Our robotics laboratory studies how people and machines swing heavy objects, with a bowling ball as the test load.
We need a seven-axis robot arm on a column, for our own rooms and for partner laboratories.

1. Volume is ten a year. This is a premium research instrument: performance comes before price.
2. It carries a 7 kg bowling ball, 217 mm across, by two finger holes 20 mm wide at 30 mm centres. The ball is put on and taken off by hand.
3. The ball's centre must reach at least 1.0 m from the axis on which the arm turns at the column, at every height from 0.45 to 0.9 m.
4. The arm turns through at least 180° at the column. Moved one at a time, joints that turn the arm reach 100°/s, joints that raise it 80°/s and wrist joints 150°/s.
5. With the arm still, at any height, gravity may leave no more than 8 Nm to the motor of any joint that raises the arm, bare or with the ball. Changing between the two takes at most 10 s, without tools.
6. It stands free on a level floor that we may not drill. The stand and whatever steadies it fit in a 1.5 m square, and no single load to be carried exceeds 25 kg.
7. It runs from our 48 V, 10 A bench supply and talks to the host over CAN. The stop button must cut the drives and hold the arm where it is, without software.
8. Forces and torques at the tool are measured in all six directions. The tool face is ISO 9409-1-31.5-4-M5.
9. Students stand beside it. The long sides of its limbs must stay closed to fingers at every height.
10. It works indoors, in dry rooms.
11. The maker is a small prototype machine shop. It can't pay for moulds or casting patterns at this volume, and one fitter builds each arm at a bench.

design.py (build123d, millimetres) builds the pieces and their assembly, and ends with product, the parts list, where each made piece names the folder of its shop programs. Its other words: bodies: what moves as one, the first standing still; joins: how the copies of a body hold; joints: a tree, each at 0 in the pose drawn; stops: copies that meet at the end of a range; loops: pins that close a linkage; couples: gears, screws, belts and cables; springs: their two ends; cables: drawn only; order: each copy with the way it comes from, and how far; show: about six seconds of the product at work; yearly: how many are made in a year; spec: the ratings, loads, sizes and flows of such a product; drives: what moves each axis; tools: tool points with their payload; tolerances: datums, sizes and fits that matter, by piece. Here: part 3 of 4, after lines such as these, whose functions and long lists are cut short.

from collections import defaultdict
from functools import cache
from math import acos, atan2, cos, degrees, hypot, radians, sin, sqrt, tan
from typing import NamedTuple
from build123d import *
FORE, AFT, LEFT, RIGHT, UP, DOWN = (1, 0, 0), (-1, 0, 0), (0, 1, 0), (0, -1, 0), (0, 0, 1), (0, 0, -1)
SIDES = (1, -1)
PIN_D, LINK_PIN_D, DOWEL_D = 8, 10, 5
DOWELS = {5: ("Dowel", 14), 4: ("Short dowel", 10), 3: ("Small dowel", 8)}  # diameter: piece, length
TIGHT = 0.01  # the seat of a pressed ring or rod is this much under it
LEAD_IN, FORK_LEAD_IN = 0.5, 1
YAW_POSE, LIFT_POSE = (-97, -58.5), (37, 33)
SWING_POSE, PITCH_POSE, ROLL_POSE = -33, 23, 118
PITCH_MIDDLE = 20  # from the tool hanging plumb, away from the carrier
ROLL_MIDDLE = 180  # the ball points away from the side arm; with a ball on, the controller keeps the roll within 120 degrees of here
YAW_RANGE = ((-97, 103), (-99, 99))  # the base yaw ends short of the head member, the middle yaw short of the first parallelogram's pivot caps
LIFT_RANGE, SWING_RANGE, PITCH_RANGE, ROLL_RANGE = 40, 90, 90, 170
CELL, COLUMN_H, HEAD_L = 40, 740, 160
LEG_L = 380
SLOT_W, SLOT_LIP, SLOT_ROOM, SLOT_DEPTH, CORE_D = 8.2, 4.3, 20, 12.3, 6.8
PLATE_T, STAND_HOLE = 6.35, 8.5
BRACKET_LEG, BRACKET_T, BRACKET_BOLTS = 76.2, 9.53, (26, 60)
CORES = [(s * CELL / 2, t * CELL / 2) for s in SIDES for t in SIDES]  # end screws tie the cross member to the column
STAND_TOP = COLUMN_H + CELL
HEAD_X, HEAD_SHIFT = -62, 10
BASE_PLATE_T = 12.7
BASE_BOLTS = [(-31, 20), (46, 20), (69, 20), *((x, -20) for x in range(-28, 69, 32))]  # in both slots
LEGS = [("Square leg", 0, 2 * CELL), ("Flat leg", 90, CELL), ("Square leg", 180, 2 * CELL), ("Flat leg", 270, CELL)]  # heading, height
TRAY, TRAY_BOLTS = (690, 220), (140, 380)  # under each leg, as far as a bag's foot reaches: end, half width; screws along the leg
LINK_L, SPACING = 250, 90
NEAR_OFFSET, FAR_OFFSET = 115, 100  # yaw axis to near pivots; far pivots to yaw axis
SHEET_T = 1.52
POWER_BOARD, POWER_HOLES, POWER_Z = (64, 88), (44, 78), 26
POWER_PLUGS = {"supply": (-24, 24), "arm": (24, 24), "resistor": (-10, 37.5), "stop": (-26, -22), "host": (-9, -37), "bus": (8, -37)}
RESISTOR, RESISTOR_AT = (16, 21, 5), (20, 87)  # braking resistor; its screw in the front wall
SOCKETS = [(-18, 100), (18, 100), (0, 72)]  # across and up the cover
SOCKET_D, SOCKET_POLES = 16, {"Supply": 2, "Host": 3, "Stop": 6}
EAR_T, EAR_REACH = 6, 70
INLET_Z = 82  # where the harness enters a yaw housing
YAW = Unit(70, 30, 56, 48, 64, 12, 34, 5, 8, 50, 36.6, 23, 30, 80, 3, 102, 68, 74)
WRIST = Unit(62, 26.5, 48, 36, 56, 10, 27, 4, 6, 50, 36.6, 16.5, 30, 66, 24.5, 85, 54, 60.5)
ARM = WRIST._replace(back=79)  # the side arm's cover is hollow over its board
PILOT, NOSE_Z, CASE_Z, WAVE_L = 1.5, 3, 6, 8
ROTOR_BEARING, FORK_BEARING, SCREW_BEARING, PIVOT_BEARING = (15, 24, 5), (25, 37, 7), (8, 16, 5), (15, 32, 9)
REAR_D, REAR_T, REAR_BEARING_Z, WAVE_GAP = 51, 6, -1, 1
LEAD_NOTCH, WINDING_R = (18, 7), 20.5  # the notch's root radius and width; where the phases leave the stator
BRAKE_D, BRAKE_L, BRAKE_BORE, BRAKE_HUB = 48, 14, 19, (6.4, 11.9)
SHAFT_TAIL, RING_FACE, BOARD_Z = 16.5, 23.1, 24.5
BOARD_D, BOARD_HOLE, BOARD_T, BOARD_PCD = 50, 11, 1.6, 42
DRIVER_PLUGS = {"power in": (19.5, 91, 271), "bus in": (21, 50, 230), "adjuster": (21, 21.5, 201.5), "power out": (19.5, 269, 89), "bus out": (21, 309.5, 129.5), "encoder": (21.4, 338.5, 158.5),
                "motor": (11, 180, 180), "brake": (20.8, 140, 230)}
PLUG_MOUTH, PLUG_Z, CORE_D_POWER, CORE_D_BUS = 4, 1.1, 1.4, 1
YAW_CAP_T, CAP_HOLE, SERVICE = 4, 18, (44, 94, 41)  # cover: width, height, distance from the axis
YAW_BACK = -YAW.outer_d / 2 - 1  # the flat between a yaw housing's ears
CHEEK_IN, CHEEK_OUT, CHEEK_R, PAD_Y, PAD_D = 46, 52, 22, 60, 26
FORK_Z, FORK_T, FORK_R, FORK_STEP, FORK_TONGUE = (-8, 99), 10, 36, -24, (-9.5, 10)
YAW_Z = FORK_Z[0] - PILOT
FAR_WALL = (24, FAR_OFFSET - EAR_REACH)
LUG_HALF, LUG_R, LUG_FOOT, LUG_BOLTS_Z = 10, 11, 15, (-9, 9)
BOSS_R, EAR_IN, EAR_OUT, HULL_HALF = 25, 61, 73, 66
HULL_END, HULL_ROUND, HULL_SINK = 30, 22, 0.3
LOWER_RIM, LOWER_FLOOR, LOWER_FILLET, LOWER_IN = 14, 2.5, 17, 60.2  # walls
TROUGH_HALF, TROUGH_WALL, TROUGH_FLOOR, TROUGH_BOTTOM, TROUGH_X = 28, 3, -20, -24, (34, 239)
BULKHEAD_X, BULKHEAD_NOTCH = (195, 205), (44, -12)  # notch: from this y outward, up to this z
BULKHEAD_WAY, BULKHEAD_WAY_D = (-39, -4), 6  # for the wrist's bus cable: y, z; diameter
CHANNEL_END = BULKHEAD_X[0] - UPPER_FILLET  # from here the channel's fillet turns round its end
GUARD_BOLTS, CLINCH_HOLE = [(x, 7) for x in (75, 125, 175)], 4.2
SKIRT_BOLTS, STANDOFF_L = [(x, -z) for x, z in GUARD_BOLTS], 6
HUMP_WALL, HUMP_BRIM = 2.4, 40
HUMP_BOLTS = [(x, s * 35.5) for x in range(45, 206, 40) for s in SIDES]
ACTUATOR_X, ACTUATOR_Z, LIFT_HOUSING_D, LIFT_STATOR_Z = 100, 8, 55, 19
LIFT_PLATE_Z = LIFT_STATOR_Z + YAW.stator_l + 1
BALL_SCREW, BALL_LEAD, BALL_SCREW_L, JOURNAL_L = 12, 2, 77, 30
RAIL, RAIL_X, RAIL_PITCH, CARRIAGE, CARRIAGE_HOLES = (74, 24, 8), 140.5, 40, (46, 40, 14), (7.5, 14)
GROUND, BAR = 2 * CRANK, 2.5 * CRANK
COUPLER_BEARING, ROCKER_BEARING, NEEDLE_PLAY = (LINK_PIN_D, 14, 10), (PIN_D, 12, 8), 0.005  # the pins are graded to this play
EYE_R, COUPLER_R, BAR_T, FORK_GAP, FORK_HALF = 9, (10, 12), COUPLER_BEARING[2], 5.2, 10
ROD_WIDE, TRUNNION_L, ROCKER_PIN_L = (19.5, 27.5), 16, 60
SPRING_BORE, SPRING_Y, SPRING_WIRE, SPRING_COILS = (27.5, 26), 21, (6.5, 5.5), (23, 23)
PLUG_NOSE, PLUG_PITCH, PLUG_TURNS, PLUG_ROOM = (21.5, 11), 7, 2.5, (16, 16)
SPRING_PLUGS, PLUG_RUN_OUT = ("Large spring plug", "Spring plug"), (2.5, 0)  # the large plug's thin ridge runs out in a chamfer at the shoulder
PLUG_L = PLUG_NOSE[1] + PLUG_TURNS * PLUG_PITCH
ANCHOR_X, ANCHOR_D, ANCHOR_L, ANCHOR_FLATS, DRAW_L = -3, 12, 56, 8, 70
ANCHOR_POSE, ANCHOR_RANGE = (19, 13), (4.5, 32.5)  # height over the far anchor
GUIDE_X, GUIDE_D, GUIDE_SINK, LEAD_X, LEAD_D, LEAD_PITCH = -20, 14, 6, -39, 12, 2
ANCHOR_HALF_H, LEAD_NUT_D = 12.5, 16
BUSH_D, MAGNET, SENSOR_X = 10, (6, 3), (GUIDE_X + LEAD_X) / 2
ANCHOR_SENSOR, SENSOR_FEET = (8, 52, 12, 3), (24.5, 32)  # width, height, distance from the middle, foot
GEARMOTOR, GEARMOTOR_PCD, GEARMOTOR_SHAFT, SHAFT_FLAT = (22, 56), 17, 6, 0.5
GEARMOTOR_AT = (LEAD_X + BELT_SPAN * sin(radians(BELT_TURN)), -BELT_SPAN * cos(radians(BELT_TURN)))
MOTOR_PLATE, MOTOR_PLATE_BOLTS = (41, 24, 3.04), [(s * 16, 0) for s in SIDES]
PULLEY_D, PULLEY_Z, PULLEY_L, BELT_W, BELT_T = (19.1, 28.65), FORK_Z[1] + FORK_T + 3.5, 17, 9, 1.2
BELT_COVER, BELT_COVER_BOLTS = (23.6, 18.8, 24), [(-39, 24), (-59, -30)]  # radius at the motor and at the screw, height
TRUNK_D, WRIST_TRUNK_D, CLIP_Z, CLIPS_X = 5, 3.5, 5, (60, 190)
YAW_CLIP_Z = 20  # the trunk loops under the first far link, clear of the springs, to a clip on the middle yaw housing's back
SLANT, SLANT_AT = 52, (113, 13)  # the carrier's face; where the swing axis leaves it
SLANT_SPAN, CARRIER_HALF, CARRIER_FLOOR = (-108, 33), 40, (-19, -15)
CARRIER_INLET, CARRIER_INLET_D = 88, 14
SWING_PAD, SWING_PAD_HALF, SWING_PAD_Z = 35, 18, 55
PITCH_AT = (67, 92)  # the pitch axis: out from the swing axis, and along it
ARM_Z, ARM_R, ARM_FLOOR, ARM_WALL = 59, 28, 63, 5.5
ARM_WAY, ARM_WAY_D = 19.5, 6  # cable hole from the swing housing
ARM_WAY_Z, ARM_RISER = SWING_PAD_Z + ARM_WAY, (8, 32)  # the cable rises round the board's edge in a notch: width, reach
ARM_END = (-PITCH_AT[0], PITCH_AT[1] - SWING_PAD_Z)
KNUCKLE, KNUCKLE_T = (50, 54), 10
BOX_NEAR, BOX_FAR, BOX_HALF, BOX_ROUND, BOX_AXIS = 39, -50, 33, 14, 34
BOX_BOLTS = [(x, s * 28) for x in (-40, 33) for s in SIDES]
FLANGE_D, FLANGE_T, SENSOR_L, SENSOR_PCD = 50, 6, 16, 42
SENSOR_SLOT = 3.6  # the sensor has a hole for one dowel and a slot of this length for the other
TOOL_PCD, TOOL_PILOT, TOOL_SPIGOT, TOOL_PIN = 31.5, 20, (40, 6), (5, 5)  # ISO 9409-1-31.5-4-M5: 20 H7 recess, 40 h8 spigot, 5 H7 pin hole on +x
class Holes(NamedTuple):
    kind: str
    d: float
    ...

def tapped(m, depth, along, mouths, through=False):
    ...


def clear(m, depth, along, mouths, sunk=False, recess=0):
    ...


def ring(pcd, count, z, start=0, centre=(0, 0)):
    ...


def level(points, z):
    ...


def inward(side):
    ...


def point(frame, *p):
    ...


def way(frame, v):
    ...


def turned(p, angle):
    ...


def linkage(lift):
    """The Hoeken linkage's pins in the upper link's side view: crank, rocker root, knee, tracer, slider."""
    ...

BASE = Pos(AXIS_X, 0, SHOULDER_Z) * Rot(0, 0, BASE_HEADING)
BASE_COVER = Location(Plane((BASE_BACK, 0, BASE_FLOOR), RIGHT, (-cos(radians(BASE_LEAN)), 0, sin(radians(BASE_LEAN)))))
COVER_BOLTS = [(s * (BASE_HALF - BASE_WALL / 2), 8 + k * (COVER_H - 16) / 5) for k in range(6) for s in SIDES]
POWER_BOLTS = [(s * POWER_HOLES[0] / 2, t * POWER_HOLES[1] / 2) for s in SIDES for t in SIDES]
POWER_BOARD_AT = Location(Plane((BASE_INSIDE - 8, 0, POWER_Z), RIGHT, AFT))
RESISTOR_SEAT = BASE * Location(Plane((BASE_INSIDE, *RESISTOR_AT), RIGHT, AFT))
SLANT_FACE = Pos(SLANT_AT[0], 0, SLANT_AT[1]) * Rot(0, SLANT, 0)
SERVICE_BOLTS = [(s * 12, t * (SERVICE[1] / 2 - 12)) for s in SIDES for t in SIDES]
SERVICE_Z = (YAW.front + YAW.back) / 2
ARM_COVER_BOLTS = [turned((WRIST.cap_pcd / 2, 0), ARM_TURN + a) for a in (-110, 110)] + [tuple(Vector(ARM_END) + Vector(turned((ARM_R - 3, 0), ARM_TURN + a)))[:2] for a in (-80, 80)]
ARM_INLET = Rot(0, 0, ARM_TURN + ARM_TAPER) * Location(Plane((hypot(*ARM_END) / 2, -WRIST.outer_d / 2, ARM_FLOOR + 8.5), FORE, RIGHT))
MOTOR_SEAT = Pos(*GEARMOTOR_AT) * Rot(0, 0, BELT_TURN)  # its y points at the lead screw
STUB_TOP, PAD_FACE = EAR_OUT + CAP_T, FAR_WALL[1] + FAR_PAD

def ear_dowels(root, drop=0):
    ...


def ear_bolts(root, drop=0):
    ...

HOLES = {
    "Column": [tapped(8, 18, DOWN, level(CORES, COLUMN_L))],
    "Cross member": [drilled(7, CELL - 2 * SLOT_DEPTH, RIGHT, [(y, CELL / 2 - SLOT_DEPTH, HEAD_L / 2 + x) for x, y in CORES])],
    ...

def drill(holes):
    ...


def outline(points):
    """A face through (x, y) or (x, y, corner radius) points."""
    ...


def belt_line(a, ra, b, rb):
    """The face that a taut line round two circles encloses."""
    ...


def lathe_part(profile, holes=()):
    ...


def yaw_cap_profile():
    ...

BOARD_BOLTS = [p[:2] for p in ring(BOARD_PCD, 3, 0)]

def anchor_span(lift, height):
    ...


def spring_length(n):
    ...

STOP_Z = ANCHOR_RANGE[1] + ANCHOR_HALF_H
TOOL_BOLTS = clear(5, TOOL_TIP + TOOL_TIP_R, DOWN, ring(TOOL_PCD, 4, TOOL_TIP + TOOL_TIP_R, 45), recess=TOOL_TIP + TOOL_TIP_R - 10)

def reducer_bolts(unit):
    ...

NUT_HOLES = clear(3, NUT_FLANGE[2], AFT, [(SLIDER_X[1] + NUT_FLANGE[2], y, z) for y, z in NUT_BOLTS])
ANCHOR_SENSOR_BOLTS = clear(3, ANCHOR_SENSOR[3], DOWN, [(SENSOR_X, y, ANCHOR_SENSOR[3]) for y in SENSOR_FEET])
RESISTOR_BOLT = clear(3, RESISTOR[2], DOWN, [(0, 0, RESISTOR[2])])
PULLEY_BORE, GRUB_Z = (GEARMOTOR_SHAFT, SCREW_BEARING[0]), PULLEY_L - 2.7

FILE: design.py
def make_belt():
    ends = lambda grow: belt_line(GEARMOTOR_AT, PULLEY_D[0] / 2 + grow, (LEAD_X, 0), PULLEY_D[1] / 2 + grow)
    with BuildPart() as part:
        extrude(ends(BELT_T), BELT_W)
        extrude(ends(0), BELT_W, mode=Mode.SUBTRACT)
    return part.part


SENSOR_BOLTS = clear(4, SENSOR_L, DOWN, ring(SENSOR_PCD, 3, SENSOR_L, 60))._replace(recess=(7.2, 10.2))
SENSOR_THREADS = tapped(5, 7, DOWN, ring(TOOL_PCD, 4, SENSOR_L, 45), True)
SENSOR_PINS = [Holes("bored", 3, 4, UP, [(x, -y, 0) for x, y, _ in HOLES["Sensor flange"][2].mouths]), Holes("bored", *TOOL_PIN, DOWN, [(TOOL_PCD / 2, 0, SENSOR_L)])]


def make_force_sensor():
    r, spigot, body = FLANGE_D / 2, TOOL_SPIGOT[0] / 2 - TIGHT, SENSOR_L - TOOL_SPIGOT[1]
    hole, slot = (Vector(mouth) for mouth in SENSOR_PINS[0].mouths)
    with BuildPart() as part:
        with BuildSketch(Plane.XZ):
            add(outline([(4, 0), (r, 0), (r, body), (spigot, body), (spigot, SENSOR_L - LEAD_IN), (spigot - LEAD_IN, SENSOR_L), (TOOL_PILOT / 2, SENSOR_L), (TOOL_PILOT / 2, SENSOR_L - 4), (0, SENSOR_L - 4), (0, 6), (4, 6)]))
        revolve(axis=Axis.Z)
        with BuildSketch(Plane(slot, slot - hole, UP)):
            SlotOverall(SENSOR_SLOT, SENSOR_PINS[0].d)
        extrude(amount=SENSOR_PINS[0].depth, mode=Mode.SUBTRACT)
        drill([SENSOR_BOLTS, SENSOR_THREADS, SENSOR_PINS[0]._replace(mouths=[hole]), SENSOR_PINS[1]])
    return part.part


def make_panel_socket():
    r = SOCKET_D / 2
    return lathe_part([(0, -8), (r, -8), (r, SHEET_T), (r + 2, SHEET_T), (r + 2, SHEET_T + 2), (r - 1, SHEET_T + 2), (r - 1, SHEET_T + 10), (r - 2.5, SHEET_T + 10), (r - 2.5, SHEET_T + 3), (0, SHEET_T + 3)])


def make_socket_nut():
    with BuildPart() as part:
        with BuildSketch():
            RegularPolygon(9.5, 6, major_radius=False)
            Circle(SOCKET_D / 2, mode=Mode.SUBTRACT)
        extrude(amount=-3)
    return part.part


# ---- Placing: every copy with its body, its joins and its step in the order of assembly
PLACES, BODIES = defaultdict(list), defaultdict(list, stand=[])
MOTORS = {}  # name: body, frame of its bearing plate
JOINS, JOINTS, LOOPS, COUPLES, DRIVES, STOPS, SPRINGS = [], [], [], [], [], [], []


def put(piece, body, at, *joins):
    PLACES[piece].append(at)
    name = f"{piece}-{len(PLACES[piece])}"
    BODIES[body].append(name)
    JOINS.extend([name, other, how] for other, how in joins)
    return name


def step(copies, frame=None, toward=UP, travel=150):
    copies = [copies] if isinstance(copies, str) else list(copies)
    return {"put": copies, "from": way(frame, toward), "travel": travel} if frame else {"put": copies}


def group(name, steps, frame, toward, travel=150):
    return [{"group": name, "steps": steps}, step("@" + name, frame, toward, travel)]


def axial(frame, origin, direction):
    return frame * Location(Plane(origin, z_dir=direction))


def screw_in(kind, m, length, body, frame, holes):
    out = tuple(-v for v in holes.along)
    copies = [put(f"{kind} screw M{m:g}x{length}", body, axial(frame, Vector(mouth) + Vector(holes.along) * holes.recess[1], out)) for mouth in holes.mouths]
    return step(copies, frame, out, length + holes.recess[1] + 2)


def dowel_in(body, frame, holes, owner, sunk=0):
    """Dowels driven through the outer piece's holes and pressed into owner."""
    piece, length = DOWELS[round(holes.d)]
    return step([put(piece, body, axial(frame, Vector(mouth) + Vector(holes.along) * sunk, holes.along), (owner, "press")) for mouth in holes.mouths], frame, tuple(-v for v in holes.along), length + max(sunk, 0) + 2)


def bearing(name, at, outer_body, inner_body, housing, shaft=None):
    outer = put(f"{name} outer ring", outer_body, at, (housing, "press"))
    return [outer, put(f"{name} inner ring", inner_body, at, *([(shaft, "press")] if shaft else []))]


def grommet(kind, body, at, wall):
    return step(put(f"{kind} grommet", body, at, (wall, "press")), at, UP, 6)


def cable_bush(kind, body, frame, mouth, plate):
    """Pressed from outside into the cable hole of a plate on a reducer's output."""
    return step(put(f"{kind} cable bush", body, frame * Pos(*mouth), (plate, "press")), frame, DOWN, 10)


def joint(name, on, moves, frame, at, axis, span=None, kind="hinge", **more):
    JOINTS.append({"name": name, "type": kind, "on": on, "moves": moves, "at": point(frame, *at), "axis": way(frame, axis), **({"range": span} if span else {}), **more})


def about(half, pose):
    return [-half - pose, half - pose]


def slot_bolt(length, mouth, out, along, through, kind="Button"):
    """A slot nut under a profile's face at mouth, and its screw through a part that is through thick."""
    face = Location(Plane(mouth, along, out))
    return put("Slot nut", "stand", face), put(f"{kind} screw M8x{length}", "stand", face * Pos(0, 0, through))

def stand():
    """The stand's steps: up to the base, and what goes on after the arm."""
    here = Pos()
    steps, bags = [step(put("Column", "stand", Pos(0, 0, PLATE_T)))], []
    for n, (piece, heading, high) in enumerate(LEGS):
        side = Pos(0, 0, PLATE_T) * Rot(0, 0, heading)
        leg = put(piece, "stand", side * Location(Plane((CELL, 0, high / 2), LEFT, FORE)))
        upright = [[slot_bolt(20, point(side, CELL, s * CELL / 2, high + u), way(side, FORE), UP, BRACKET_T) for s in SIDES] for u in BRACKET_BOLTS]
        flat = [[slot_bolt(20, point(side, CELL + u, s * CELL / 2, high), UP, way(side, FORE), BRACKET_T) for s in SIDES] for u in BRACKET_BOLTS]
        steps += [*(step([nut for nut, _ in row], here, UP, COLUMN_H) for row in upright), step(leg, side, FORE, 20), *(step([nut for nut, _ in row], side, FORE, LEG_L) for row in flat),
                  step(put("Foot bracket", "stand", side * Pos(CELL, 0, high)), side, (1, 0, 1), 40),
                  step([s for row in upright for _, s in row], side, FORE, 22), step([s for row in flat for _, s in row], here, UP, 22)]
        tray = put("Bag tray", "stand", side * Pos(0, 0, -PLATE_T))
        under = [[slot_bolt(16, point(side, x, s * CELL / 2, 0), DOWN, way(side, FORE), PLATE_T, "Sunk") for s in SIDES] for x in TRAY_BOLTS]
        steps += [*(step([nut for nut, _ in row], side, FORE, LEG_L) for row in under), step(tray, here, DOWN, 20), step([screw for row in under for _, screw in row], here, DOWN, 18)]
        bags.append(step(put(f"Sandbag {'ABCD'[n]}", "stand", side, (tray, "rests")), here, UP, 220))
    rows = {(s, z): [slot_bolt(16, (t * x, s * CELL, z), (0, s, 0), along, PLATE_T) for t in SIDES] for s in SIDES
            for x, z, along in ((CELL / 2, COLUMN_H - CELL / 2, UP), (1.5 * CELL, COLUMN_H + CELL / 2, FORE))}
    head = [slot_bolt(90, (HEAD_X, s * CELL / 2, STAND_TOP), UP, FORE, 2 * CELL, "Cap") for s in SIDES]
    base = [slot_bolt(22, (x, y, STAND_TOP), UP, FORE, BASE_PLATE_T) for x, y in BASE_BOLTS]
    steps += [step([nut for s in SIDES for nut, _ in rows[s, COLUMN_H - CELL / 2]], here, UP, CELL),
              screw_in("Button", 8, 20, "stand", here, clear(8, SLOT_LIP, DOWN, level(CORES, COLUMN_H + SLOT_LIP))),  # tightened later, through the cross member's holes
              step(put("Cross member", "stand", Location(Plane((-HEAD_L / 2, 0, COLUMN_H + CELL / 2), LEFT, FORE))), here, FORE, HEAD_L)]
    steps += [step(nut, here, FORE, HEAD_L) for nut in [n for n, _ in head + base] + [n for s in SIDES for n, _ in rows[s, COLUMN_H + CELL / 2][::-1]]]
    for s in SIDES:
        plate = put("Joining plate", "stand", Location(Plane((0, s * CELL, COLUMN_H), FORE, (0, s, 0))))
        steps += [step(plate, here, (0, s, 0), 20), step([screw for (side, _), row in rows.items() if side == s for _, screw in row], here, (0, s, 0), 20)]
    floor = Pos(0, 0, STAND_TOP)
    bracket = put("Base bracket", "stand", BASE)
    board, cover = BASE * POWER_BOARD_AT, BASE * BASE_COVER
    sockets = [cover * Pos(*at) for at in SOCKETS]
    steps += group("base", [step(bracket), step(put("Base plate", "stand", floor), here, DOWN, 20), screw_in("Sunk", 8, 25, "stand", floor, HOLES["Base plate"][0]),
                            step(put("Braking resistor", "stand", RESISTOR_SEAT), BASE, AFT, 70), screw_in("Button", 3, 12, "stand", RESISTOR_SEAT, RESISTOR_BOLT),
                            step([put("Power board spacer", "stand", board * Pos(x, y, -8)) for x, y in POWER_BOLTS], BASE, AFT, 70), step(put("Power board", "stand", board), BASE, AFT, 70),
                            screw_in("Button", 3, 6, "stand", board, clear(3, BOARD_T, DOWN, level(POWER_BOLTS, BOARD_T))),
                            *group("base cover", [step(put("Base cover", "stand", cover)), step([put(f"{kind} socket", "stand", at) for kind, at in zip(SOCKET_POLES, sockets)], cover, UP, 20),
                                                  step([put("Socket nut", "stand", at) for at in sockets], cover, DOWN, 20)], cover, UP, 20),
                            screw_in("Button", 3, 6, "stand", cover, clear(3, SHEET_T, DOWN, level(COVER_BOLTS, SHEET_T)))], here, UP, 20)
    steps += [step([screw for _, screw in base], here, UP, 25), step([put(f"{kind} plug", "stand", at) for kind, at in zip(SOCKET_POLES, sockets)], cover, UP, 12)]
    last = [step(put("Head member", "stand", Location(Plane((HEAD_X, HEAD_L / 2 + HEAD_SHIFT, STAND_TOP + CELL), FORE, RIGHT))), here, AFT, 60), step([screw for _, screw in head], here, UP, 95)]
    return steps + bags, last


def motor_back(name, size, body, rotor, frame, plate_z, housing, shaft):
    """What every motor has behind it: floating bearing and its plate, brake, encoder ring, spacers; and then its board."""
    rear = frame * Pos(0, 0, plate_z)
    MOTORS[name] = body, rear
    plate, at = put("Bearing plate", body, rear, (housing, "press")), rear * Pos(0, 0, REAR_BEARING_Z)
    rings = [put("Rotor bearing outer ring", body, at), put("Rotor bearing inner ring", rotor, at, (shaft, "press"))]
    brake = [put(f"{size} body", body, rear), put(f"{size} disc", rotor, rear, (shaft, "press"))]
    steps = [step(rings, rear, UP, 30), step(put("Wave spring", body, at * Pos(0, 0, ROTOR_BEARING[2])), rear, UP, 30), step(plate, rear, UP, 50), step(brake, rear, UP, 50),
             step(put("Motor encoder ring", rotor, rear, (shaft, "press")), rear, UP, 40), step([put("Board spacer", body, rear * Pos(x, y)) for x, y in BOARD_BOLTS], rear, UP, 50)]
    board = [step(put("Driver board", body, rear * Pos(0, 0, BOARD_Z)), rear, UP, 40), screw_in("Cap", 2.5, 25, body, rear, clear(2.5, BOARD_T, DOWN, level(BOARD_BOLTS, BOARD_Z + BOARD_T)))]
    return steps, board


def frameless_motor(name, size, body, rotor, at, housing, shaft):
    stator, magnets = put(f"{size} stator", body, at, (housing, "glue")), put(f"{size} rotor", rotor, at, (shaft, "glue"))
    return [stator, magnets], [step(stator, at, UP, 80), *group(f"{name} rotor", [step(shaft), step(magnets, at, UP, 50)], at, UP, 100)]


def rotary_unit(name, unit, housing, body, out_body, frame, out_frame, out_first=False):
    """A strain-wave joint in its housing. out_first: the output is the side toward the base."""
    kind, size, rotor = ("Yaw", "Large", f"{name} rotor") if unit is YAW else ("Wrist", "Small", f"{name} rotor")
    housing, shaft = put(housing, body, frame), put(f"{kind} shaft", rotor, frame)
    front = bearing("Rotor bearing", frame * Pos(0, 0, unit.gear_l + 1), body, rotor, housing, shaft)
    motor, motor_steps = frameless_motor(name, size, body, rotor, frame * Pos(0, 0, unit.stator_z), housing, shaft)
    back, board = motor_back(name, "Brake" if unit is YAW else "Wrist brake", body, rotor, frame, unit.plate_z, housing, shaft)
    case, output = put(f"{kind} reducer case", body, frame), put(f"{kind} flexspline", out_body, out_frame)
    wave = put(f"{kind} wave generator", rotor, frame, (shaft, "glue"))
    tube = put(f"{kind} cable tube", out_body, out_frame, (output, "press"))
    ratio, rated, peak, speed = (80, 24, 51, 120) if unit is YAW else (100, 19, 37, 180)
    joint(rotor, body, rotor, frame, (0, 0, unit.stator_z), UP)
    COUPLES.append({"follows": rotor, "drive": name, "ratio": ratio if out_first else -ratio, "between": [wave, output], "unit": True})
    DRIVES.append({"joint": name, "by": motor, "rated": rated, "peak": peak, "speed": speed, "brake": True})
    return [step(housing), step(front, frame, UP, 80), *motor_steps, *back,
            *group(f"{name} reducer", [step([case, output, wave]), step(tube, frame, UP, 40)], frame, DOWN, 100), screw_in("Cap", 3, 30 if unit is YAW else 25, body, frame, reducer_bolts(unit)),
            step(put("Output encoder ring", out_body, out_frame * Pos(0, 0, unit.plate_z), (tube, "press")), frame, UP, 40), *board]


def yaw_unit(n, name, body, out_body, axis):
    """Its steps; and those that close it, once the harness is plugged in."""
    frame = axis * Pos(0, 0, YAW_Z)
    cap, cover = frame * Pos(0, 0, YAW.back), frame * Location(Plane((SERVICE[2], 0, SERVICE_Z), LEFT, FORE))
    steps = rotary_unit(name, YAW, "Yaw housing", body, out_body, frame, frame * Rot(0, 0, YAW_POSE[n]))
    close = [step(put("Yaw cap", body, cap), cap, UP, 10), screw_in("Button", 3, 10, body, cap, HOLES["Yaw cap"][0]), grommet("Cap", body, cap * Pos(0, 0, yaw_cap_profile()[-1][1]), f"Yaw cap-{n + 1}")]
    steps += [step(put("Service cover", body, cover), cover, UP, 10), screw_in("Button", 2.5, 6, body, cover, clear(2.5, SHEET_T, DOWN, level(SERVICE_BOLTS, SHEET_T)))]
    if n:
        steps.append(step(put("Cable clip", body, axis * Location(Plane((YAW_BACK, 0, YAW_CLIP_Z), UP, AFT)), (f"Yaw housing-{n + 1}", "glue")), axis, AFT, 20))
    joint(name, body, out_body, frame, (0, 0, 0), UP, [end - YAW_POSE[n] for end in YAW_RANGE[n]])
    tenon = ("Base bracket-1", "Far side link-1")[n]
    return [*group(name + " unit", steps, axis, FORE, 30), *(dowel_in(body, frame, holes, tenon) for holes in ear_dowels(-EAR_REACH, YAW_Z)), *(screw_in("Button", 5, 16, body, frame, holes) for holes in ear_bolts(-EAR_REACH, YAW_Z))], close


def bar_frame(frame, a, b):
    """x from a toward b in a link's side view."""
    return frame * Pos(a.X, 0, a.Y) * Rot(0, -degrees(atan2(b.Y - a.Y, b.X - a.X)), 0)


def lift_drive(n, tag, upper, far, link):
    """The ball-screw actuator and the Hoeken linkage in an upper link."""
    up, screw, slide, rod, coupler, rocker = (f"{tag} {what}" for what in ("upper link", "screw", "slider", "rod", "coupler", "rocker"))
    a, r, b, p, s = linkage(LIFT_POSE[n])
    motor_at, slider_at = upper * Pos(ACTUATOR_X, 0, ACTUATOR_Z) * Rot(0, -90, 0), upper * Pos(s.X, 0, s.Y)
    rod_at, coupler_at, rocker_at = bar_frame(upper, s, p), bar_frame(upper, a, p), bar_frame(upper, r, b)
    housing, shaft, spindle = put("Lift housing", up, motor_at), put("Lift shaft", screw, motor_at), put("Ball screw", screw, motor_at)
    JOINS.append([shaft, spindle, "glue"])
    nut, slider = put("Ball nut", slide, slider_at), put("Lift slider", slide, slider_at)
    motor, motor_steps = frameless_motor(f"{tag} lift", "Large", up, screw, motor_at * Pos(0, 0, LIFT_STATOR_Z), housing, shaft)
    back, board = motor_back(f"{tag} lift", "Brake", up, screw, motor_at, LIFT_PLATE_Z, housing, shaft)
    retainer = motor_at * Rot(180, 0, 0)
    push_rod, bar, lever, crank = put("Push rod", rod, rod_at), put("Coupler", coupler, coupler_at * Pos(0, BAR_T / 2, 0) * Rot(90, 0, 0)), put("Rocker", rocker, rocker_at), put("Crank", f"{tag} far link", far)
    pin = lambda body, at, owner: step(put("Link pin", body, axial(upper, (at.X, -FORK_HALF, at.Y), LEFT), (owner, "press")), upper, LEFT, 22)
    steps = [step([spindle, nut]), step(slider, upper, AFT, 120), screw_in("Cap", 3, 10, slide, slider_at, NUT_HOLES),
             *group(f"{tag} motor", [step(housing), motor_steps[0], step(bearing("Thrust bearing", motor_at, up, screw, housing), motor_at, DOWN, 20), step(put("Pivot cap", up, retainer), retainer, UP, 10),
                                     screw_in("Sunk", 3, 8, up, retainer, HOLES["Pivot cap"][0])], motor_at, UP, 40),
             *motor_steps[1:], {**screw_in("Cap", 5, 16, screw, motor_at, clear(5, 6, DOWN, [(0, 0, JOURNAL_L + 7)])), "travel": 42}, *back, *board,
             *group(f"{tag} push rod", [step(push_rod), *(step(put("Rocker bearing", rod, axial(rod_at, (0, t * ROD_WIDE[0], 0), (0, t, 0)), (push_rod, "press")), rod_at, (0, t, 0), 10) for t in SIDES)], rod_at, UP, 40),
             *(step(put("Trunnion pin", slide, axial(slider_at, (0, t * (ROD_WIDE[1] - TRUNNION_L - LEAD_IN), 0), (0, t, 0)), (slider, "press")), upper, (0, t, 0), 18) for t in SIDES),
             *group(f"{tag} coupler", [step(bar), step([put("Coupler bearing", coupler, axial(coupler_at, (k * BAR, -BAR_T / 2, 0), LEFT), (bar, "press")) for k in range(3)], upper, LEFT, 12)], rod_at, FORE, 40), pin(rod, p, push_rod),
             *group(f"{tag} rocker", [step(lever), *(step(put("Rocker bearing", rocker, axial(rocker_at, (0, t * (FORK_HALF - ROCKER_BEARING[2]), 0), (0, t, 0)), (lever, "press")), upper, (0, t, 0), 12) for t in SIDES)], rocker_at, AFT, 30), pin(rocker, b, lever),
             step(crank, far, FORE, 30), pin(f"{tag} far link", a, crank)]
    floor = upper * Pos(0, 0, TROUGH_FLOOR)
    guide = [put("Guide rail", up, floor * Pos(RAIL_X, 0, 0)), put("Guide carriage", slide, floor * Pos(s.X, 0, 0))]
    at = lambda v: (v.X, 0, v.Y)
    joint(f"{tag} stroke", up, slide, upper, at(s), FORE, [linkage(t * LIFT_RANGE)[4].X - s.X for t in (-1, 1)], "slide")
    joint(f"{tag} screw", up, screw, motor_at, (0, 0, 0), UP)
    for name, on, moves, where in (("trunnion", slide, rod, s), ("crank pin", f"{tag} far link", coupler, a), ("rocker root", up, rocker, r)):
        joint(f"{tag} {name}", on, moves, upper, at(where), RIGHT)
    LOOPS.extend({"between": [body, coupler], "at": point(upper, *at(where)), "axis": way(upper, RIGHT)} for body, where in ((rod, p), (rocker, b)))
    COUPLES.append({"follows": f"{tag} screw", "drive": f"{tag} stroke", "ratio": 360 / BALL_LEAD, "between": [spindle, nut], "unit": True})
    DRIVES.append({"joint": f"{tag} lift", "by": motor, "rated": 21, "peak": 60, "speed": 90, "brake": True})
    holes = HOLES["Upper link"]
    return [step(guide, upper, UP, 60), screw_in("Button", 4, 10, up, upper, holes[6]), *group(f"{tag} actuator", steps, upper, UP, 90), dowel_in(up, upper, holes[9], housing), screw_in("Sunk", 5, 10, up, upper, holes[5]),
            screw_in("Cap", 3, 25, slide, slider_at, HOLES["Lift slider"][2]), step(put("Rocker pin", up, axial(upper, (r.X, -ROCKER_PIN_L / 2, r.Y), LEFT), (link, "press")), upper, LEFT, 110)]


def balance(n, tag, near, far):
    """A pair of springs between their crossheads: the steps that hang them slack on the near one, the far one, and the step that draws them tight."""
    head, tail, span = f"{tag} near crosshead", f"{tag} far crosshead", anchor_span(LIFT_POSE[n], ANCHOR_POSE[n])
    pull = bar_frame(near, Vector(ANCHOR_X, ANCHOR_POSE[n]), Vector(turned((LINK_L, 0), LIFT_POSE[n])))
    ends = [pull * Rot(-90, 0, 0), pull * Pos(span, 0, 0) * Rot(-90, 0, 180)]
    pins, hung = [put("Anchor pin", body, at) for body, at in zip((head, tail), ends)], []
    seats = lambda at: [axial(at, (ANCHOR_FLATS / 2, 0, s * SPRING_Y), FORE) for s in SIDES]
    for k, (near_seat, far_seat) in enumerate(zip(*map(seats, ends))):
        coil = near_seat * Pos(0, 0, PLUG_NOSE[1])
        spring = put(f"{tag.title()} spring", head, coil)
        SPRINGS.append({"copy": spring, "from": [head, point(coil, 0, 0, 0)], "to": [tail, point(coil, 0, 0, spring_length(n))]})
        hung += group(f"{tag} spring {k}", [step(spring), *(step(put(SPRING_PLUGS[n], body, at), at, DOWN, PLUG_L) for body, at in ((head, near_seat), (tail, far_seat)))], pull, FORE, 20)
    hung.append(screw_in("Cap", 5, 20, head, ends[0], clear(5, ANCHOR_FLATS, FORE, [(-ANCHOR_FLATS / 2, 0, s * SPRING_Y) for s in SIDES])))
    draw = step([put("Draw screw", tail, axial(ends[1], (-ANCHOR_FLATS / 2, 0, s * SPRING_Y), AFT)) for s in SIDES], pull, FORE, DRAW_L + 2)
    joint(head, f"{tag} anchor", head, pull, (0, 0, 0), RIGHT)
    joint(f"{tag} spring stretch", head, tail, pull, (span / 2, SPRING_Y, 0), FORE, [anchor_span(s * LIFT_RANGE, ANCHOR_RANGE[1]) - span for s in SIDES], "slide")
    LOOPS.append({"between": [f"{tag} far link", tail], "at": point(far, 0, 0, 0), "axis": way(far, RIGHT)})
    return [step(pins[0], near, LEFT, 50), *hung], step(pins[1], far, LEFT, 50), draw


def adjuster(n, tag, near, lower_fork, springs):
    """The spring anchor's slider on its rod and lead screw, and the upper fork with their drive."""
    body, slide, screw, motor = (f"{tag} {what}" for what in ("near link", "anchor", "lead screw", "gearmotor"))
    height, floor, top = (near * Pos(0, 0, z) for z in (ANCHOR_POSE[n], *FORK_Z))
    slider, spindle, fork = put("Anchor slider", slide, height), put("Lead screw", screw, near * Pos(LEAD_X, 0, 0)), put("Upper fork", body, top)
    nut = put("Lead nut", slide, height * Pos(LEAD_X, 0, 0), (slider, "glue"))
    rod = put("Guide rod", body, near * Pos(GUIDE_X, 0, FORK_Z[0] - GUIDE_SINK), (lower_fork, "press"))
    stop = put("Stop sleeve", body, near * Pos(GUIDE_X, 0, STOP_Z), (rod, "glue"))
    # The thrust bearings are separable: the shaft washers are pressed onto the screw's shoulders on the bench and the housing washers into the forks, so no press force passes the balls
    lower_seat, lower_washer = bearing("Screw bearing", near * Pos(LEAD_X, 0, FORK_Z[0] - SCREW_BEARING[2]), body, screw, lower_fork, spindle)
    upper_seat, upper_washer = bearing("Screw bearing", axial(top, (LEAD_X, 0, SCREW_BEARING[2]), DOWN), body, screw, fork, spindle)
    below = [step(put("Short bush", body, near * Pos(LEAD_X, 0, FORK_Z[0] - FORK_T), (lower_fork, "press")), near, UP, 12),
             step(lower_seat, near, UP, 10), step(rod, near, UP, 10),
             step(put("Anchor sensor", body, floor), near, UP, 10), screw_in("Button", 3, 8, body, floor, ANCHOR_SENSOR_BOLTS),
             *group(f"{tag} anchor", [step([spindle, nut]), step(slider, near, DOWN, 70), step(put("Guide bush", slide, height * Pos(GUIDE_X, 0, -ANCHOR_HALF_H), (slider, "press")), near, DOWN, 30),
                                      step(lower_washer, near, DOWN, 12), step(upper_washer, near, UP, 35),
                                      step(put("Anchor magnet", slide, axial(height, (SENSOR_X, LUG_HALF, 0), RIGHT), (slider, "glue")), near, LEFT, 5),
                                      step(put("Anchor bush", slide, axial(height, (ANCHOR_X, -LUG_HALF, 0), LEFT), (slider, "press")), near, LEFT, 22), *springs], near, UP, 130), step(stop, near, UP, 70)]
    mount = top * Pos(0, 0, FORK_T) * MOTOR_SEAT
    gearmotor = [put("Gearmotor case", body, mount), put("Gearmotor shaft", motor, mount)]
    wheels = [near * Pos(0, 0, PULLEY_Z) * MOTOR_SEAT, near * Pos(LEAD_X, 0, PULLEY_Z)]
    pulleys = [put("Motor pulley", motor, wheels[0]), put("Screw pulley", screw, wheels[1])]
    belt, lid = put("Belt", body, near * Pos(0, 0, PULLEY_Z + 1.5)), top * Pos(0, 0, FORK_T)
    grubs = [put("Set screw M3x5", owner, axial(at, (PULLEY_BORE[k] / 2 - SHAFT_FLAT + 5, 0, GRUB_Z), FORE)) for k, (owner, at) in enumerate(zip((motor, screw), wheels))]
    holes = HOLES["Upper fork"]
    above = [*group(f"{tag} upper fork", [step(fork), step(bearing("Fork bearing", top * Pos(-NEAR_OFFSET, 0, 0), body, ("stand", "first far link")[n], fork), near, DOWN, 12),
                                          step(put("Short bush", body, top * Pos(LEAD_X, 0, SCREW_BEARING[2]), (fork, "press")), near, DOWN, 12),
                                          step(upper_seat, near, DOWN, 12)], near, UP, 40),
             dowel_in(body, top, holes[7], f"Near side link-{n + 1}", 5), screw_in("Cap", 5, 16, body, top, holes[0]),
             *group(f"{tag} gearmotor", [step(gearmotor), step(put("Motor plate", body, mount), mount, UP, 25), screw_in("Sunk", 3, 8, body, mount, HOLES["Motor plate"][0])], near, UP, 60),
             screw_in("Button", 3, 10, body, mount, clear(3, MOTOR_PLATE[2], DOWN, level(MOTOR_PLATE_BOLTS, MOTOR_PLATE[2]))), step(pulleys, near, UP, 20),
             {"put": [belt], "in_place": "wound"},  # slipped over the flanges with the motor plate slid in
             *(step(grub, at, FORE, 7) for grub, at in zip(grubs, wheels)),
             step(put("Belt cover", body, lid), near, UP, 25), screw_in("Button", 3, 10, body, lid, clear(3, HUMP_WALL, DOWN, level(BELT_COVER_BOLTS, HUMP_WALL)))]
    name, span = f"{tag} balance", [z - ANCHOR_POSE[n] for z in ANCHOR_RANGE]
    joint(name, body, slide, height, (GUIDE_X, 0, 0), UP, span, "slide")
    joint(screw, body, screw, near, (LEAD_X, 0, 0), UP)
    joint(motor, body, motor, mount, (0, 0, 0), UP)
    STOPS.extend({"joint": name, "at": end, "between": [slider, other]} for end, other in zip(span, (lower_fork, stop)))
    COUPLES.extend([{"follows": screw, "drive": name, "ratio": -360 / LEAD_PITCH, "between": [spindle, nut], "unit": True}, {"follows": motor, "drive": screw, "between": pulleys, "belt": belt}])
    DRIVES.append({"joint": name, "by": gearmotor, "rated": 1650, "peak": 2300, "speed": 1.3})
    return below, above


def parallelogram(n, tag, near, close_yaw):
    """Its steps, and the frames of its upper, lower and far link."""
    near_body, up, low, far_body = (f"{tag} {what} link" for what in ("near", "upper", "lower", "far"))
    lower = near * Rot(0, -LIFT_POSE[n], 0)
    upper, far = near * Pos(0, 0, SPACING) * Rot(0, -LIFT_POSE[n], 0), lower * Pos(LINK_L, 0, 0) * Rot(0, LIFT_POSE[n], 0)
    floor = near * Pos(0, 0, FORK_Z[0])
    side, fork = put("Near side link", near_body, near), put("Lower fork", near_body, floor)
    end, lug = put("Far side link", far_body, far), put("Anchor lug", far_body, far)
    far_bush = put("Anchor bush", far_body, axial(far, (0, -LUG_HALF, 0), LEFT), (lug, "press"))
    links = {low: put("Lower link", low, lower), up: put("Upper link", up, upper)}
    springs, far_pin, draw = balance(n, tag, near, far)
    below, above = adjuster(n, tag, near, fork, springs)
    drive = lift_drive(n, tag, upper, far, links[up])

    def pivots(body, frame, z):
        """The link's four bearings with their caps, and then the stubs that hang it on each side link."""
        fitted, hung = [], {}
        for x, owner, side_frame in ((0, near_body, near), (LINK_L, far_body, far)):
            hung[owner] = []
            for s in SIDES:
                out = (0, s, 0)
                cap, stub = frame * Location(Plane((x, s * EAR_OUT, 0), FORE, out)), axial(side_frame, (0, 0, z), out)
                fitted += [step(put("Pivot spacer", owner, stub), cap, UP, 15), step(bearing("Pivot bearing", cap * Pos(0, 0, -PIVOT_BEARING[2]), body, owner, links[body]), cap, UP, 12), step(put("Pivot cap", body, cap), cap, UP, 5),
                           screw_in("Sunk", 3, 8, body, cap, HOLES["Pivot cap"][0])]
                hung[owner] += [step(put("Pivot stub", owner, stub), stub, UP, 25), screw_in("Cap", 5, 25, owner, stub, clear(5, 22, DOWN, [(0, 0, STUB_TOP)], recess=5))]
        return fitted, hung

    (low_fitted, low_hung), (up_fitted, up_hung) = pivots(low, lower, 0), pivots(up, upper, SPACING)
    deck, guards, skirts = upper * Pos(0, 0, BOSS_R), [], []
    for s in SIDES:
        wall = lower * Location(Plane((0 if s > 0 else LINK_L, s * LOWER_IN, 0), (s, 0, 0), inward(s)))
        guard = put("Spring guard", low, wall)
        nuts = step([put("Clinch nut", low, wall * Pos(*at), (guard, "press")) for at in GUARD_BOLTS], wall, UP, 5)
        guards += [*group(f"{tag} guard {s}", [step(guard), nuts], wall, UP, 12), screw_in("Sunk", 3, 10, low, lower, HOLES["Lower link"][4 + (s < 0)])]
        sheet = upper * Location(Plane((LINK_L if s > 0 else 0, s * (EAR_IN - STANDOFF_L), 0), (-s, 0, 0), (0, s, 0)))
        skirt = put("Link skirt", up, sheet)
        posts = step([put("Clinch standoff", up, sheet * Pos(*at), (skirt, "press")) for at in SKIRT_BOLTS], sheet, UP, 5)
        skirts += [*group(f"{tag} skirt {s}", [step(skirt), posts], upper, DOWN, 30), screw_in("Sunk", 3, 10, up, upper, HOLES["Upper link"][11 + (s < 0)])]
    clips = [put("Cable clip", low, lower * Pos(x, 0, LOWER_FLOOR - BOSS_R), (links[low], "glue")) for x in CLIPS_X]
    steps = [step(fork), cable_bush("Long", near_body, floor, (-NEAR_OFFSET, 0, -FORK_T), fork), *below, step(side, near, UP, 160), dowel_in(near_body, floor, HOLES["Lower fork"][7], side, 5),
             screw_in("Cap", 5, 16, near_body, floor, HOLES["Lower fork"][3]),
             step(put("Link encoder ring", near_body, axial(near, (0, CHEEK_OUT, SPACING), LEFT), (side, "glue")), near, LEFT, 12),
             *group(f"{tag} lower link", [step(links[low]), *low_fitted, *guards, step(clips, lower, UP, 20)], lower, FORE, 80), *low_hung[near_body],
             *group(f"{tag} far link", [step(end), *group(f"{tag} lug", [step(lug), step(far_bush, far, LEFT, 22), far_pin], far, AFT, 60), screw_in("Cap", 5, 20, far_body, far, HOLES["Far side link"][7])], far, FORE, 60), *low_hung[far_body]]
    steps += [*group(f"{tag} upper link", [step(links[up]), *drive, *up_fitted, step(put("Link encoder head", up, upper, (links[up], "glue")), upper, RIGHT, 5), *skirts], upper, UP, 120),
              *up_hung[near_body], *up_hung[far_body], dowel_in(far_body, far, HOLES["Far side link"][8], f"Crank-{n + 1}", 3), screw_in("Cap", 5, 16, far_body, far, HOLES["Far side link"][6]),
              step(put("Hump cover", up, deck), upper, UP, 30), screw_in("Button", 3, 8, up, deck, clear(3, HUMP_WALL, DOWN, level(HUMP_BOLTS, HUMP_WALL)))]
    span = about(LIFT_RANGE, LIFT_POSE[n])
    joint(f"{tag} lift", near_body, up, upper, (0, 0, 0), RIGHT, span, after={f"{tag} balance": 0})  # the self-locking lead screw keeps the anchor where it is
    joint(f"{tag} lower pivot", near_body, low, lower, (0, 0, 0), RIGHT)
    joint(f"{tag} far pivot", up, far_body, upper, (LINK_L, 0, 0), RIGHT)
    LOOPS.append({"between": [low, far_body], "at": point(far, 0, 0, 0), "axis": way(far, RIGHT)})
    # The springs hang slack until both forks and both links are fast; the draw screws then stretch them, and let them off again for service
    onto_yaw = {"put": [f"@{tag} parallelogram"], "path": [way(near, (0, 0, -2)), way(near, (130, 0, 0))]}
    return [{"group": f"{tag} parallelogram", "steps": steps}, onto_yaw, screw_in("Sunk", 5, 16, near_body, floor, HOLES["Lower fork"][0]), *close_yaw, *above, draw], upper, lower, far


def wrist(far):
    """Its steps, and the frames of the three units and the tool."""
    face = far * SLANT_FACE
    foot = face * Pos(0, 0, -PILOT)
    swing = foot * Rot(0, 0, SWING_POSE)
    pitch = swing * Pos(PITCH_AT[0], SWING_PAD - ARM_Z, PITCH_AT[1]) * Rot(-90, 0, 0)
    knuckle = pitch * Rot(0, 0, 90 - SLANT - PITCH_MIDDLE - PITCH_POSE)
    roll = knuckle * Pos(BOX_AXIS, 0, PILOT - KNUCKLE_T - BOX_NEAR) * Rot(0, -90, 0)
    flange = roll * Rot(0, 0, ROLL_MIDDLE + ROLL_POSE)
    sensor = flange * Pos(0, 0, -FLANGE_T) * Rot(180, 0, 0)
    tool = sensor * Pos(0, 0, SENSOR_L)
    carrier, arm, box, hand = "second far link", "side arm", "wrist box", "hand"
    joint("wrist swing", carrier, arm, foot, (0, 0, 0), UP, about(SWING_RANGE, SWING_POSE))
    joint("wrist pitch", arm, box, pitch, (0, 0, 0), DOWN, about(PITCH_RANGE, PITCH_POSE))
    joint("tool roll", box, hand, roll, (0, 0, 0), UP, about(ROLL_RANGE, ROLL_POSE))
    cap, arm_lid, box_lid = swing * Pos(0, 0, WRIST.back), pitch * Pos(0, 0, ARM.back), roll * Pos(0, 0, WRIST.back)
    swing_unit = rotary_unit("wrist swing", WRIST, "Swing housing", arm, carrier, swing, foot, True)
    swing_unit += [step(put("Carrier plate", carrier, face), face, DOWN, 10), cable_bush("Short", carrier, face, (0, 0, -PLATE_T), "Carrier plate-1"),
                   screw_in("Sunk", 4, 12, carrier, face, HOLES["Carrier plate"][0])]
    pitch_unit = rotary_unit("wrist pitch", WRIST, "Side arm", arm, box, pitch, knuckle)
    pitch_unit += [step(put("Knuckle", box, knuckle), pitch, DOWN, 10), cable_bush("Long", box, knuckle, (0, 0, PILOT - KNUCKLE_T), "Knuckle-1"),
                   screw_in("Sunk", 4, 16, box, knuckle, HOLES["Knuckle"][0])]
    pitch_unit += [grommet("Arm", arm, pitch * at, "Side arm-1") for at in (ARM_INLET, Pos(ARM_END[0], ARM_END[1] - ARM_WAY, ARM_FLOOR))]
    roll_unit = rotary_unit("tool roll", WRIST, "Wrist box", box, hand, roll, flange)
    steps = [step(put("Wrist carrier", carrier, far), far, FORE, 30), *(dowel_in(carrier, far, holes, "Far side link-2") for holes in ear_dowels(FAR_WALL[1])),
             *(screw_in("Button", 5, 16, carrier, far, holes) for holes in ear_bolts(FAR_WALL[1])),
             grommet("Carrier", carrier, axial(far, (CARRIER_INLET, 0, CARRIER_FLOOR[0]), DOWN), "Wrist carrier-1"),
             *group("swing unit", swing_unit, face, UP, 10), dowel_in(carrier, face, HOLES["Carrier plate"][4], "Wrist carrier-1", PLATE_T - 4), screw_in("Cap", 3, 12, carrier, face, HOLES["Carrier plate"][3]),
             *group("pitch unit", pitch_unit, pitch, UP, 110), dowel_in(arm, pitch, HOLES["Side arm"][9], "Swing housing-1"), {**screw_in("Cap", 5, 10, arm, pitch, HOLES["Side arm"][5]), "travel": 25},
             step(put("Swing cap", arm, cap), swing, UP, 10), screw_in("Button", 2.5, 6, arm, cap, HOLES["Swing cap"][0]),
             step(put("Arm cover", arm, arm_lid), pitch, UP, 10), screw_in("Button", 2.5, 6, arm, arm_lid, clear(2.5, 2, DOWN, level(ARM_COVER_BOLTS, 2))),
             *group("roll unit", roll_unit, pitch, DOWN, 20), *(screw_in("Sunk", 4, 12, box, roll, holes) for holes in HOLES["Wrist box"][6:]),
             step(put("Box cover", box, box_lid), roll, UP, 10), screw_in("Button", 2.5, 6, box, box_lid, clear(2.5, SHEET_T, DOWN, level(BOX_BOLTS, SHEET_T))),
             step(put("Sensor flange", hand, flange), flange, DOWN, 10), cable_bush("Short", hand, flange, (0, 0, -FLANGE_T), "Sensor flange-1"),
             screw_in("Sunk", 4, 12, hand, flange, HOLES["Sensor flange"][0]), dowel_in(hand, flange, HOLES["Sensor flange"][2], "Sensor flange-1", -3.5),
             step(put("Force sensor", hand, sensor), sensor, UP, 10), screw_in("Cap", 4, 12, hand, sensor, SENSOR_BOLTS), dowel_in(hand, sensor, SENSOR_PINS[1], "Force sensor-1", TOOL_PIN[1] - DOWELS[DOWEL_D][1]),
             step(put("Ball holder", hand, tool), tool, UP, 25), screw_in("Cap", 5, 16, hand, tool, TOOL_BOLTS)]
    return steps, swing, pitch, roll, tool


ORDER, LAST_STEPS = stand()
AXES, NEAR, UPPER, LOWER, FAR = [BASE], [], [], [], []

for N, (TAG, YAW_NAME, UPSTREAM) in enumerate((("first", "base yaw", "stand"), ("second", "middle yaw", "first far link"))):
    STEPS, CLOSE_YAW = yaw_unit(N, YAW_NAME, UPSTREAM, f"{TAG} near link", AXES[N])
    ORDER += STEPS
    NEAR.append(AXES[N] * Rot(0, 0, YAW_POSE[N]) * Pos(NEAR_OFFSET, 0, 0))
    STEPS, *FRAMES = parallelogram(N, TAG, NEAR[N], CLOSE_YAW)
    ORDER += STEPS
    for KEPT, FRAME in zip((UPPER, LOWER, FAR), FRAMES):
        KEPT.append(FRAME)
    AXES.append(FAR[N] * Pos(FAR_OFFSET, 0, 0))
STEPS, SWING, PITCH_UNIT, ROLL, TOOL = wrist(FAR[1])
ORDER += STEPS + LAST_STEPS


# ---- Harness
def cable(d, *legs):
    """legs: (body, frame, points...) in the order that the cable passes them."""
    bodies, spots = zip(*((body, Vector(point(frame, *p))) for body, frame, *points in legs for p in points))
    runs = [(b - a).normalized() for a, b in zip(spots, spots[1:])]
    headings = [(before + after).normalized() for before, after in zip([runs[0], *runs], [*runs, runs[-1]])]
    return {"d": d, "finish": "black rubber", "through": [[body, tuple(p), tuple(v)] for body, p, v in zip(bodies, spots, headings)]}


BOARD_TOP = BOARD_Z + BOARD_T


def plug(name, ahead=0.0, rise=0.0, aside=0.0):
    """A point before a socket's mouth, in the frame of its board's motor."""
    radius, angle, facing = DRIVER_PLUGS[name]
    return (*tuple(Vector(turned((radius, 0), angle)) + Vector(turned((PLUG_MOUTH + ahead, aside), facing)))[:2], BOARD_TOP + PLUG_Z + rise)


def into(name, aside=0.0, rise=0.0):
    """The last points of a lead that comes down into a socket."""
    return plug(name, 6, 1.6 + rise, aside), plug(name, 2.5, 0.2, aside), plug(name, 0, 0, aside)


def motor_leads(body, rear):
    """Three phases through the bearing plate's notch, and the brake's pair; they pass beside the brake and over the board's edge."""
    beside, bend = BOARD_D / 2 + 1, 3 * CORE_D_POWER
    over = lambda y: [(-beside, y, BOARD_Z - 5), *((bend - beside - bend * cos(radians(a)), y, BOARD_Z + 0.7 + bend * sin(radians(a))) for a in (0, 45, 90))]
    phases = [cable(CORE_D_POWER, (body, rear, (-WINDING_R, y, -1), (-WINDING_R - 1.7, y, 2.8), (0.9 - beside, y, REAR_T + 0.9), (-beside, y, REAR_T + 6), *over(y), plug("motor", 2.5, 0.9, -2 * y), plug("motor", 0, 0, -2.2 * y))) for y in (-1.8, 0, 1.8)]
    brake = Rot(0, 0, -16)
    return [*phases, cable(CORE_D_BUS, (body, rear * brake, (-BRAKE_D / 2, 0, 10), (-BRAKE_D / 2 - 1.4, 0, 13.5), (-beside, 0, BOARD_Z - 3), (-beside, 0, BOARD_TOP - 0.5), (1 - beside, 1.2, BOARD_TOP + 1.8)), (body, rear, plug("brake")))]


def tails(motor, end, *plugs):
    """A cable's jacket stops at end (points in the motor's frame); its cores go on as flat tails to their sockets."""
    return [cable(CORE_D_POWER if "power" in name else CORE_D_BUS, (*MOTORS[motor], *end(name), *into(name))) for name in plugs]


def out_of_tube(name):
    x, y = turned((1, 0), DRIVER_PLUGS[name][1])
    return [(r * x, r * y, z) for r, z in ((1.6, BOARD_Z - 3), (1.8, BOARD_TOP), (3.3, BOARD_TOP + 3.2), (6.4, BOARD_TOP + 4.2))]


def tube_way(motor, out_body, unit):
    """Down the hollow shaft, from where the jacket ends to the output's face."""
    body, rear = MOTORS[motor]
    return [(body, rear, (0, 0, BOARD_Z - 3)), (out_body, rear, (0, 0, 5), (0, 0, 10 - unit.plate_z))]


YAW_INLET = INLET_Z - YAW_Z - YAW.plate_z + 2.5


def into_yaw(name, aside=0.0):
    return *MOTORS[name], (-43, aside, YAW_INLET), (-30, aside, YAW_INLET), (-17, aside / 2, YAW_INLET)


def limb_cables(n, tag, yaw):
    """Yaw and lift board, adjuster and link encoder of one parallelogram; and the trunk as far as its lower link's far end."""
    near, upper, lower = ((f"{tag} {what} link", frames[n]) for what, frames in (("near", NEAR), ("upper", UPPER), ("lower", LOWER)))
    lift, floor, (x, y), tail = MOTORS[f"{tag} lift"], LOWER_FLOOR - BOSS_R + CLIP_Z, GEARMOTOR_AT, FORK_Z[1] + FORK_T - GEARMOTOR[1]
    from_above = lambda name: [(r * c, r * s, z) for c, s in [turned((1, 0), DRIVER_PLUGS[name][1])] for r, z in ((1.2, BOARD_TOP + 12), (2.6, BOARD_TOP + 7.5), (5.6, BOARD_TOP + 4.6))]
    from_inlet = lambda name: [(-17, 1, YAW_INLET), (-9.5, 2.5, YAW_INLET - 0.5), plug(name, 9.5, 4.2, 2.5 if "power" in name else 1.5)]
    branch = cable(TRUNK_D, (*MOTORS[yaw], (0, 0, BOARD_TOP + 12), (0, 0, 52)), (*near, (-110, 0, 130), (-90, 2, 149), (-55, 3, 152), (-24, 3, 143), (-6, 1, 122)), (*lift, (0, 0, BOARD_TOP + 12)))
    adjuster_lead = cable(3, (*near, (x, y, tail), (x + 3, y, tail - 8), (x + 13, y + 1, tail - 8), (-11, -22, tail + 6), (-7, -16, 76)), (*lift, (3, -3, BOARD_TOP + 13)))
    sensor_lead = cable(2, (*near, (SENSOR_X, ANCHOR_SENSOR[2] + 4, FORK_Z[0] + ANCHOR_SENSOR[1]), (SENSOR_X - 0.4, 13, 51), (SENSOR_X - 1.2, 4, 56), (SENSOR_X - 1.2, -7, 58), (x - 0.4, y + GEARMOTOR[0] / 2, 58)))
    encoder_lead = cable(2, (*upper, (26, 58.5, 0), (29.5, 53, 0), (27, 42, 2), (22, 26, 6)), (*lift, (4, 4, BOARD_TOP + 9)))
    trunk = [*tube_way(yaw, near[0], YAW), (*near, (-NEAR_OFFSET, 0, -15), (-100, 0, -31), (-65, 0, -30), (-20, 0, -26)), (*lower, (20, 0, floor), *((x + u, 0, floor) for x in CLIPS_X for u in (-15, 0, 15)), (LINK_L - HULL_END + 2, 0, floor))]
    ends = [*tails(yaw, from_inlet, "power in", "bus in"), *tails(yaw, out_of_tube, "power out", "bus out"), *tails(yaw, from_above, "power out", "bus out"), *tails(f"{tag} lift", from_above, "power in", "bus in"),
            *tails(f"{tag} lift", lambda _: [(3, -3, BOARD_TOP + 13), (4.5, -1, BOARD_TOP + 7.5)], "adjuster"), *tails(f"{tag} lift", lambda _: [(4, 4, BOARD_TOP + 9), (5, 0.5, BOARD_TOP + 6)], "encoder")]
    return [branch, adjuster_lead, sensor_lead, encoder_lead, *ends], trunk


def base_cables():
    board, cover = ("stand", BASE * POWER_BOARD_AT), ("stand", BASE * BASE_COVER)
    inside = [cable(4, (*cover, (*at, -8), (at[0], at[1] - 6, -15)), (*board, ((POWER_PLUGS[name][0] + at[0]) / 2, POWER_PLUGS[name][1] + 4, 21), (*POWER_PLUGS[name], 9))) for at, name in zip(SOCKETS, ("supply", "host", "stop"))]
    trunk = cable(TRUNK_D, (*board, (*POWER_PLUGS["arm"], 11), (19, 36, 20), (8, 52, 15), (0, INLET_Z - POWER_Z, -2), (0, INLET_Z - POWER_Z, -16)), into_yaw("base yaw"))
    drops = [[(-42, 106, 893), (-72, 116, 868), (-60, 114, 780), (-41, 110, 687), (-41, 108, 546)], [(-60, 76, 890), (-70, 100, 850), (-50, 104, 780), (-29, 110, 686), (-18, 104, 550)],
             [(-50, 94, 860), (-50, 108, 820), (-38, 114, 760), (-22, 112, 686), (-12, 110, 555)]]
    outside = [cable(5, (*cover, (*at, 34), (*at, 42)), ("stand", Pos(), *drop, (6 * k - 8, 88, 470), (6 * k - 20, 66, 330), (6 * k - 75, 75, 190), (6 * k - 250, 250, 110), (6 * k - 350, 380, 2.5), (6 * k - 380, 480, 2.5)))
               for k, (at, drop) in enumerate(zip(SOCKETS, drops))]
    leads = [cable(2, ("stand", RESISTOR_SEAT, (u, 6 - RESISTOR[1], 2.5), (u, 4 - RESISTOR[1], 6), (u, 6 - RESISTOR[1], 11), (u + 2, 5 - RESISTOR[1], 20)), (*board, (POWER_PLUGS["resistor"][0] + u / 3 - 2, 42, 17), (POWER_PLUGS["resistor"][0] + u / 3, POWER_PLUGS["resistor"][1], 10))) for u in (-5.5, 5.5)]
    beside = (TRUNK_D + 3) / 2
    bus = cable(3, (*board, (*POWER_PLUGS["bus"], 9), (14, -33, 20), (22, -15, 22), (12, 12, 22), (10, 36, 20), (2, 51, 14), (-beside, INLET_Z - POWER_Z, -2), (-beside, INLET_Z - POWER_Z, -16)), into_yaw("base yaw", beside))
    return [*inside, trunk, bus, *leads, *outside]


def wrist_cables(trunk):
    carrier, swing, pitch, roll = ("second far link", FAR[1]), ("side arm", SWING), ("side arm", PITCH_UNIT), ("wrist box", ROLL)
    lane = -2 * SPRING_Y - 2
    loop = [(14, 0, -37), (30, 0, -65), (39, 0, -110), (62, 0, -130), (85, 0, -103), (CARRIER_INLET, -2, -47), (CARRIER_INLET - 1, -2, -17), (94, 0, -2)]
    tray = [(-4, -37, 86), (8, -34, 73), (11, -21, 55), (16, -8, 45), (28, -3, 38), (55, 0, 5), (CARRIER_INLET - 3, 3, -11), (CARRIER_INLET + 3, 3, -25), (100, 4, -48), (116, 5, -52), (152, 5, -36), (182, 5, -58)]
    high = BOARD_TOP + 5.2
    return [
        cable(TRUNK_D, *trunk, (*carrier, *loop), (carrier[0], SWING, (0, 0, -3), (0, 0, 50)), (*MOTORS["wrist swing"], (0, 0, BOARD_Z - 3))),
        cable(WRIST_TRUNK_D, (*MOTORS["wrist swing"], (0, 16, high), (0, 22, high)), (*swing, (0, 28.5, ARM_WAY_Z + 4), (0, SWING_PAD - 1, ARM_WAY_Z), (0, SWING_PAD + 5, ARM_WAY_Z)),
              (*pitch, (ARM_END[0] + 6, ARM_END[1] - ARM_WAY - 1, 74), (-46, 17, 80), (-30, 13, 81.5)), (*MOTORS["wrist pitch"], (-17, 9, high))),
        cable(WRIST_TRUNK_D, *tube_way("wrist pitch", roll[0], WRIST), (*roll, (BOX_NEAR + 9, 0, BOX_AXIS), (BOX_NEAR + 2, 0, BOX_AXIS), (BOX_NEAR - 4, 0, BOX_AXIS + 9), (BOX_NEAR - 3, 0, WRIST.back - 14), (BOX_NEAR - 6, 0, WRIST.back - 6)),
              (*MOTORS["tool roll"], (25, 0, high), (16, 0, high))),
        cable(3, *tube_way("tool roll", "hand", WRIST), ("hand", TOOL, (0, 0, 6 - SENSOR_L))),
        cable(3, (*MOTORS["second lift"], (2, -12, BOARD_TOP + 9)), ("second upper link", UPPER[1], (21, -26, 6), (30, lane + 3, 0), (50, lane, -4), (120, lane, -5), *((x, *BULKHEAD_WAY) for x in (CHANNEL_END, *BULKHEAD_X, LINK_L - HULL_END))), (*carrier, *tray),
              (pitch[0], PITCH_UNIT * ARM_INLET, (0, 0, 28), (0, 0, 6), (0, 0, -8)), (*pitch, (-34, 8, 78.5)), (*MOTORS["wrist pitch"], (-20, -7, high))),
        *tails("second lift", lambda _: [(2, -12, BOARD_TOP + 9), (1.5, -7, BOARD_TOP + 8)], "bus out"),
        *tails("wrist swing", out_of_tube, "power in"), *tails("wrist pitch", out_of_tube, "power out", "bus out"), *tails("tool roll", out_of_tube, "bus out"),
        *tails("wrist swing", lambda _: [(0, 16, high), (-5, 9, high), (-7, 0, high)], "power out"), *tails("wrist swing", lambda _: [(0, 16, high), (0, 10, high), (3, 5.5, high - 0.5)], "bus in"),
        *tails("wrist pitch", lambda _: [(-17, 9, high), (-9, 5, high), (-3.5, 5.5, high - 0.5)], "power in"), *tails("wrist pitch", lambda _: [(-17, 9, high), (-9, 0, high), (0, -5.5, high - 0.5)], "bus out"),
        *tails("wrist pitch", lambda _: [(-20, -7, high), (-10, -6, high + 0.8), (0, 0, high + 1.2)], "bus in"),
        *tails("tool roll", lambda name: [(16, 0, high), (9, 0, high), plug(name, 9, 3.6, -2.5)], "power in", "bus in"),
    ]


FIRST_CABLES, FIRST_TRUNK = limb_cables(0, "first", "base yaw")
SECOND_CABLES, SECOND_TRUNK = limb_cables(1, "second", "middle yaw")
TRUNK_LOOP = [(-2, -29), (8, -32), (27, -47), (40, -49), (52, -43), (58, -32), (56, -8), *((FAR_OFFSET + YAW_BACK - CLIP_Z, YAW_CLIP_Z + u) for u in (-15, 0, 10)), (51, 39), (47, 46), (40, 58), (39, 67), (42, 75), (50, 82)]
CABLES = [*base_cables(), *FIRST_CABLES, cable(TRUNK_D, *FIRST_TRUNK, ("first far link", FAR[0], *((x, 0, z) for x, z in TRUNK_LOOP)), into_yaw("middle yaw")),
          *SECOND_CABLES, *wrist_cables(SECOND_TRUNK), *(lead for motor in MOTORS.values() for lead in motor_leads(*motor))]

# ---- Pieces
BLACK, BRIGHT = "#2b2b2d anodised", "aluminium"
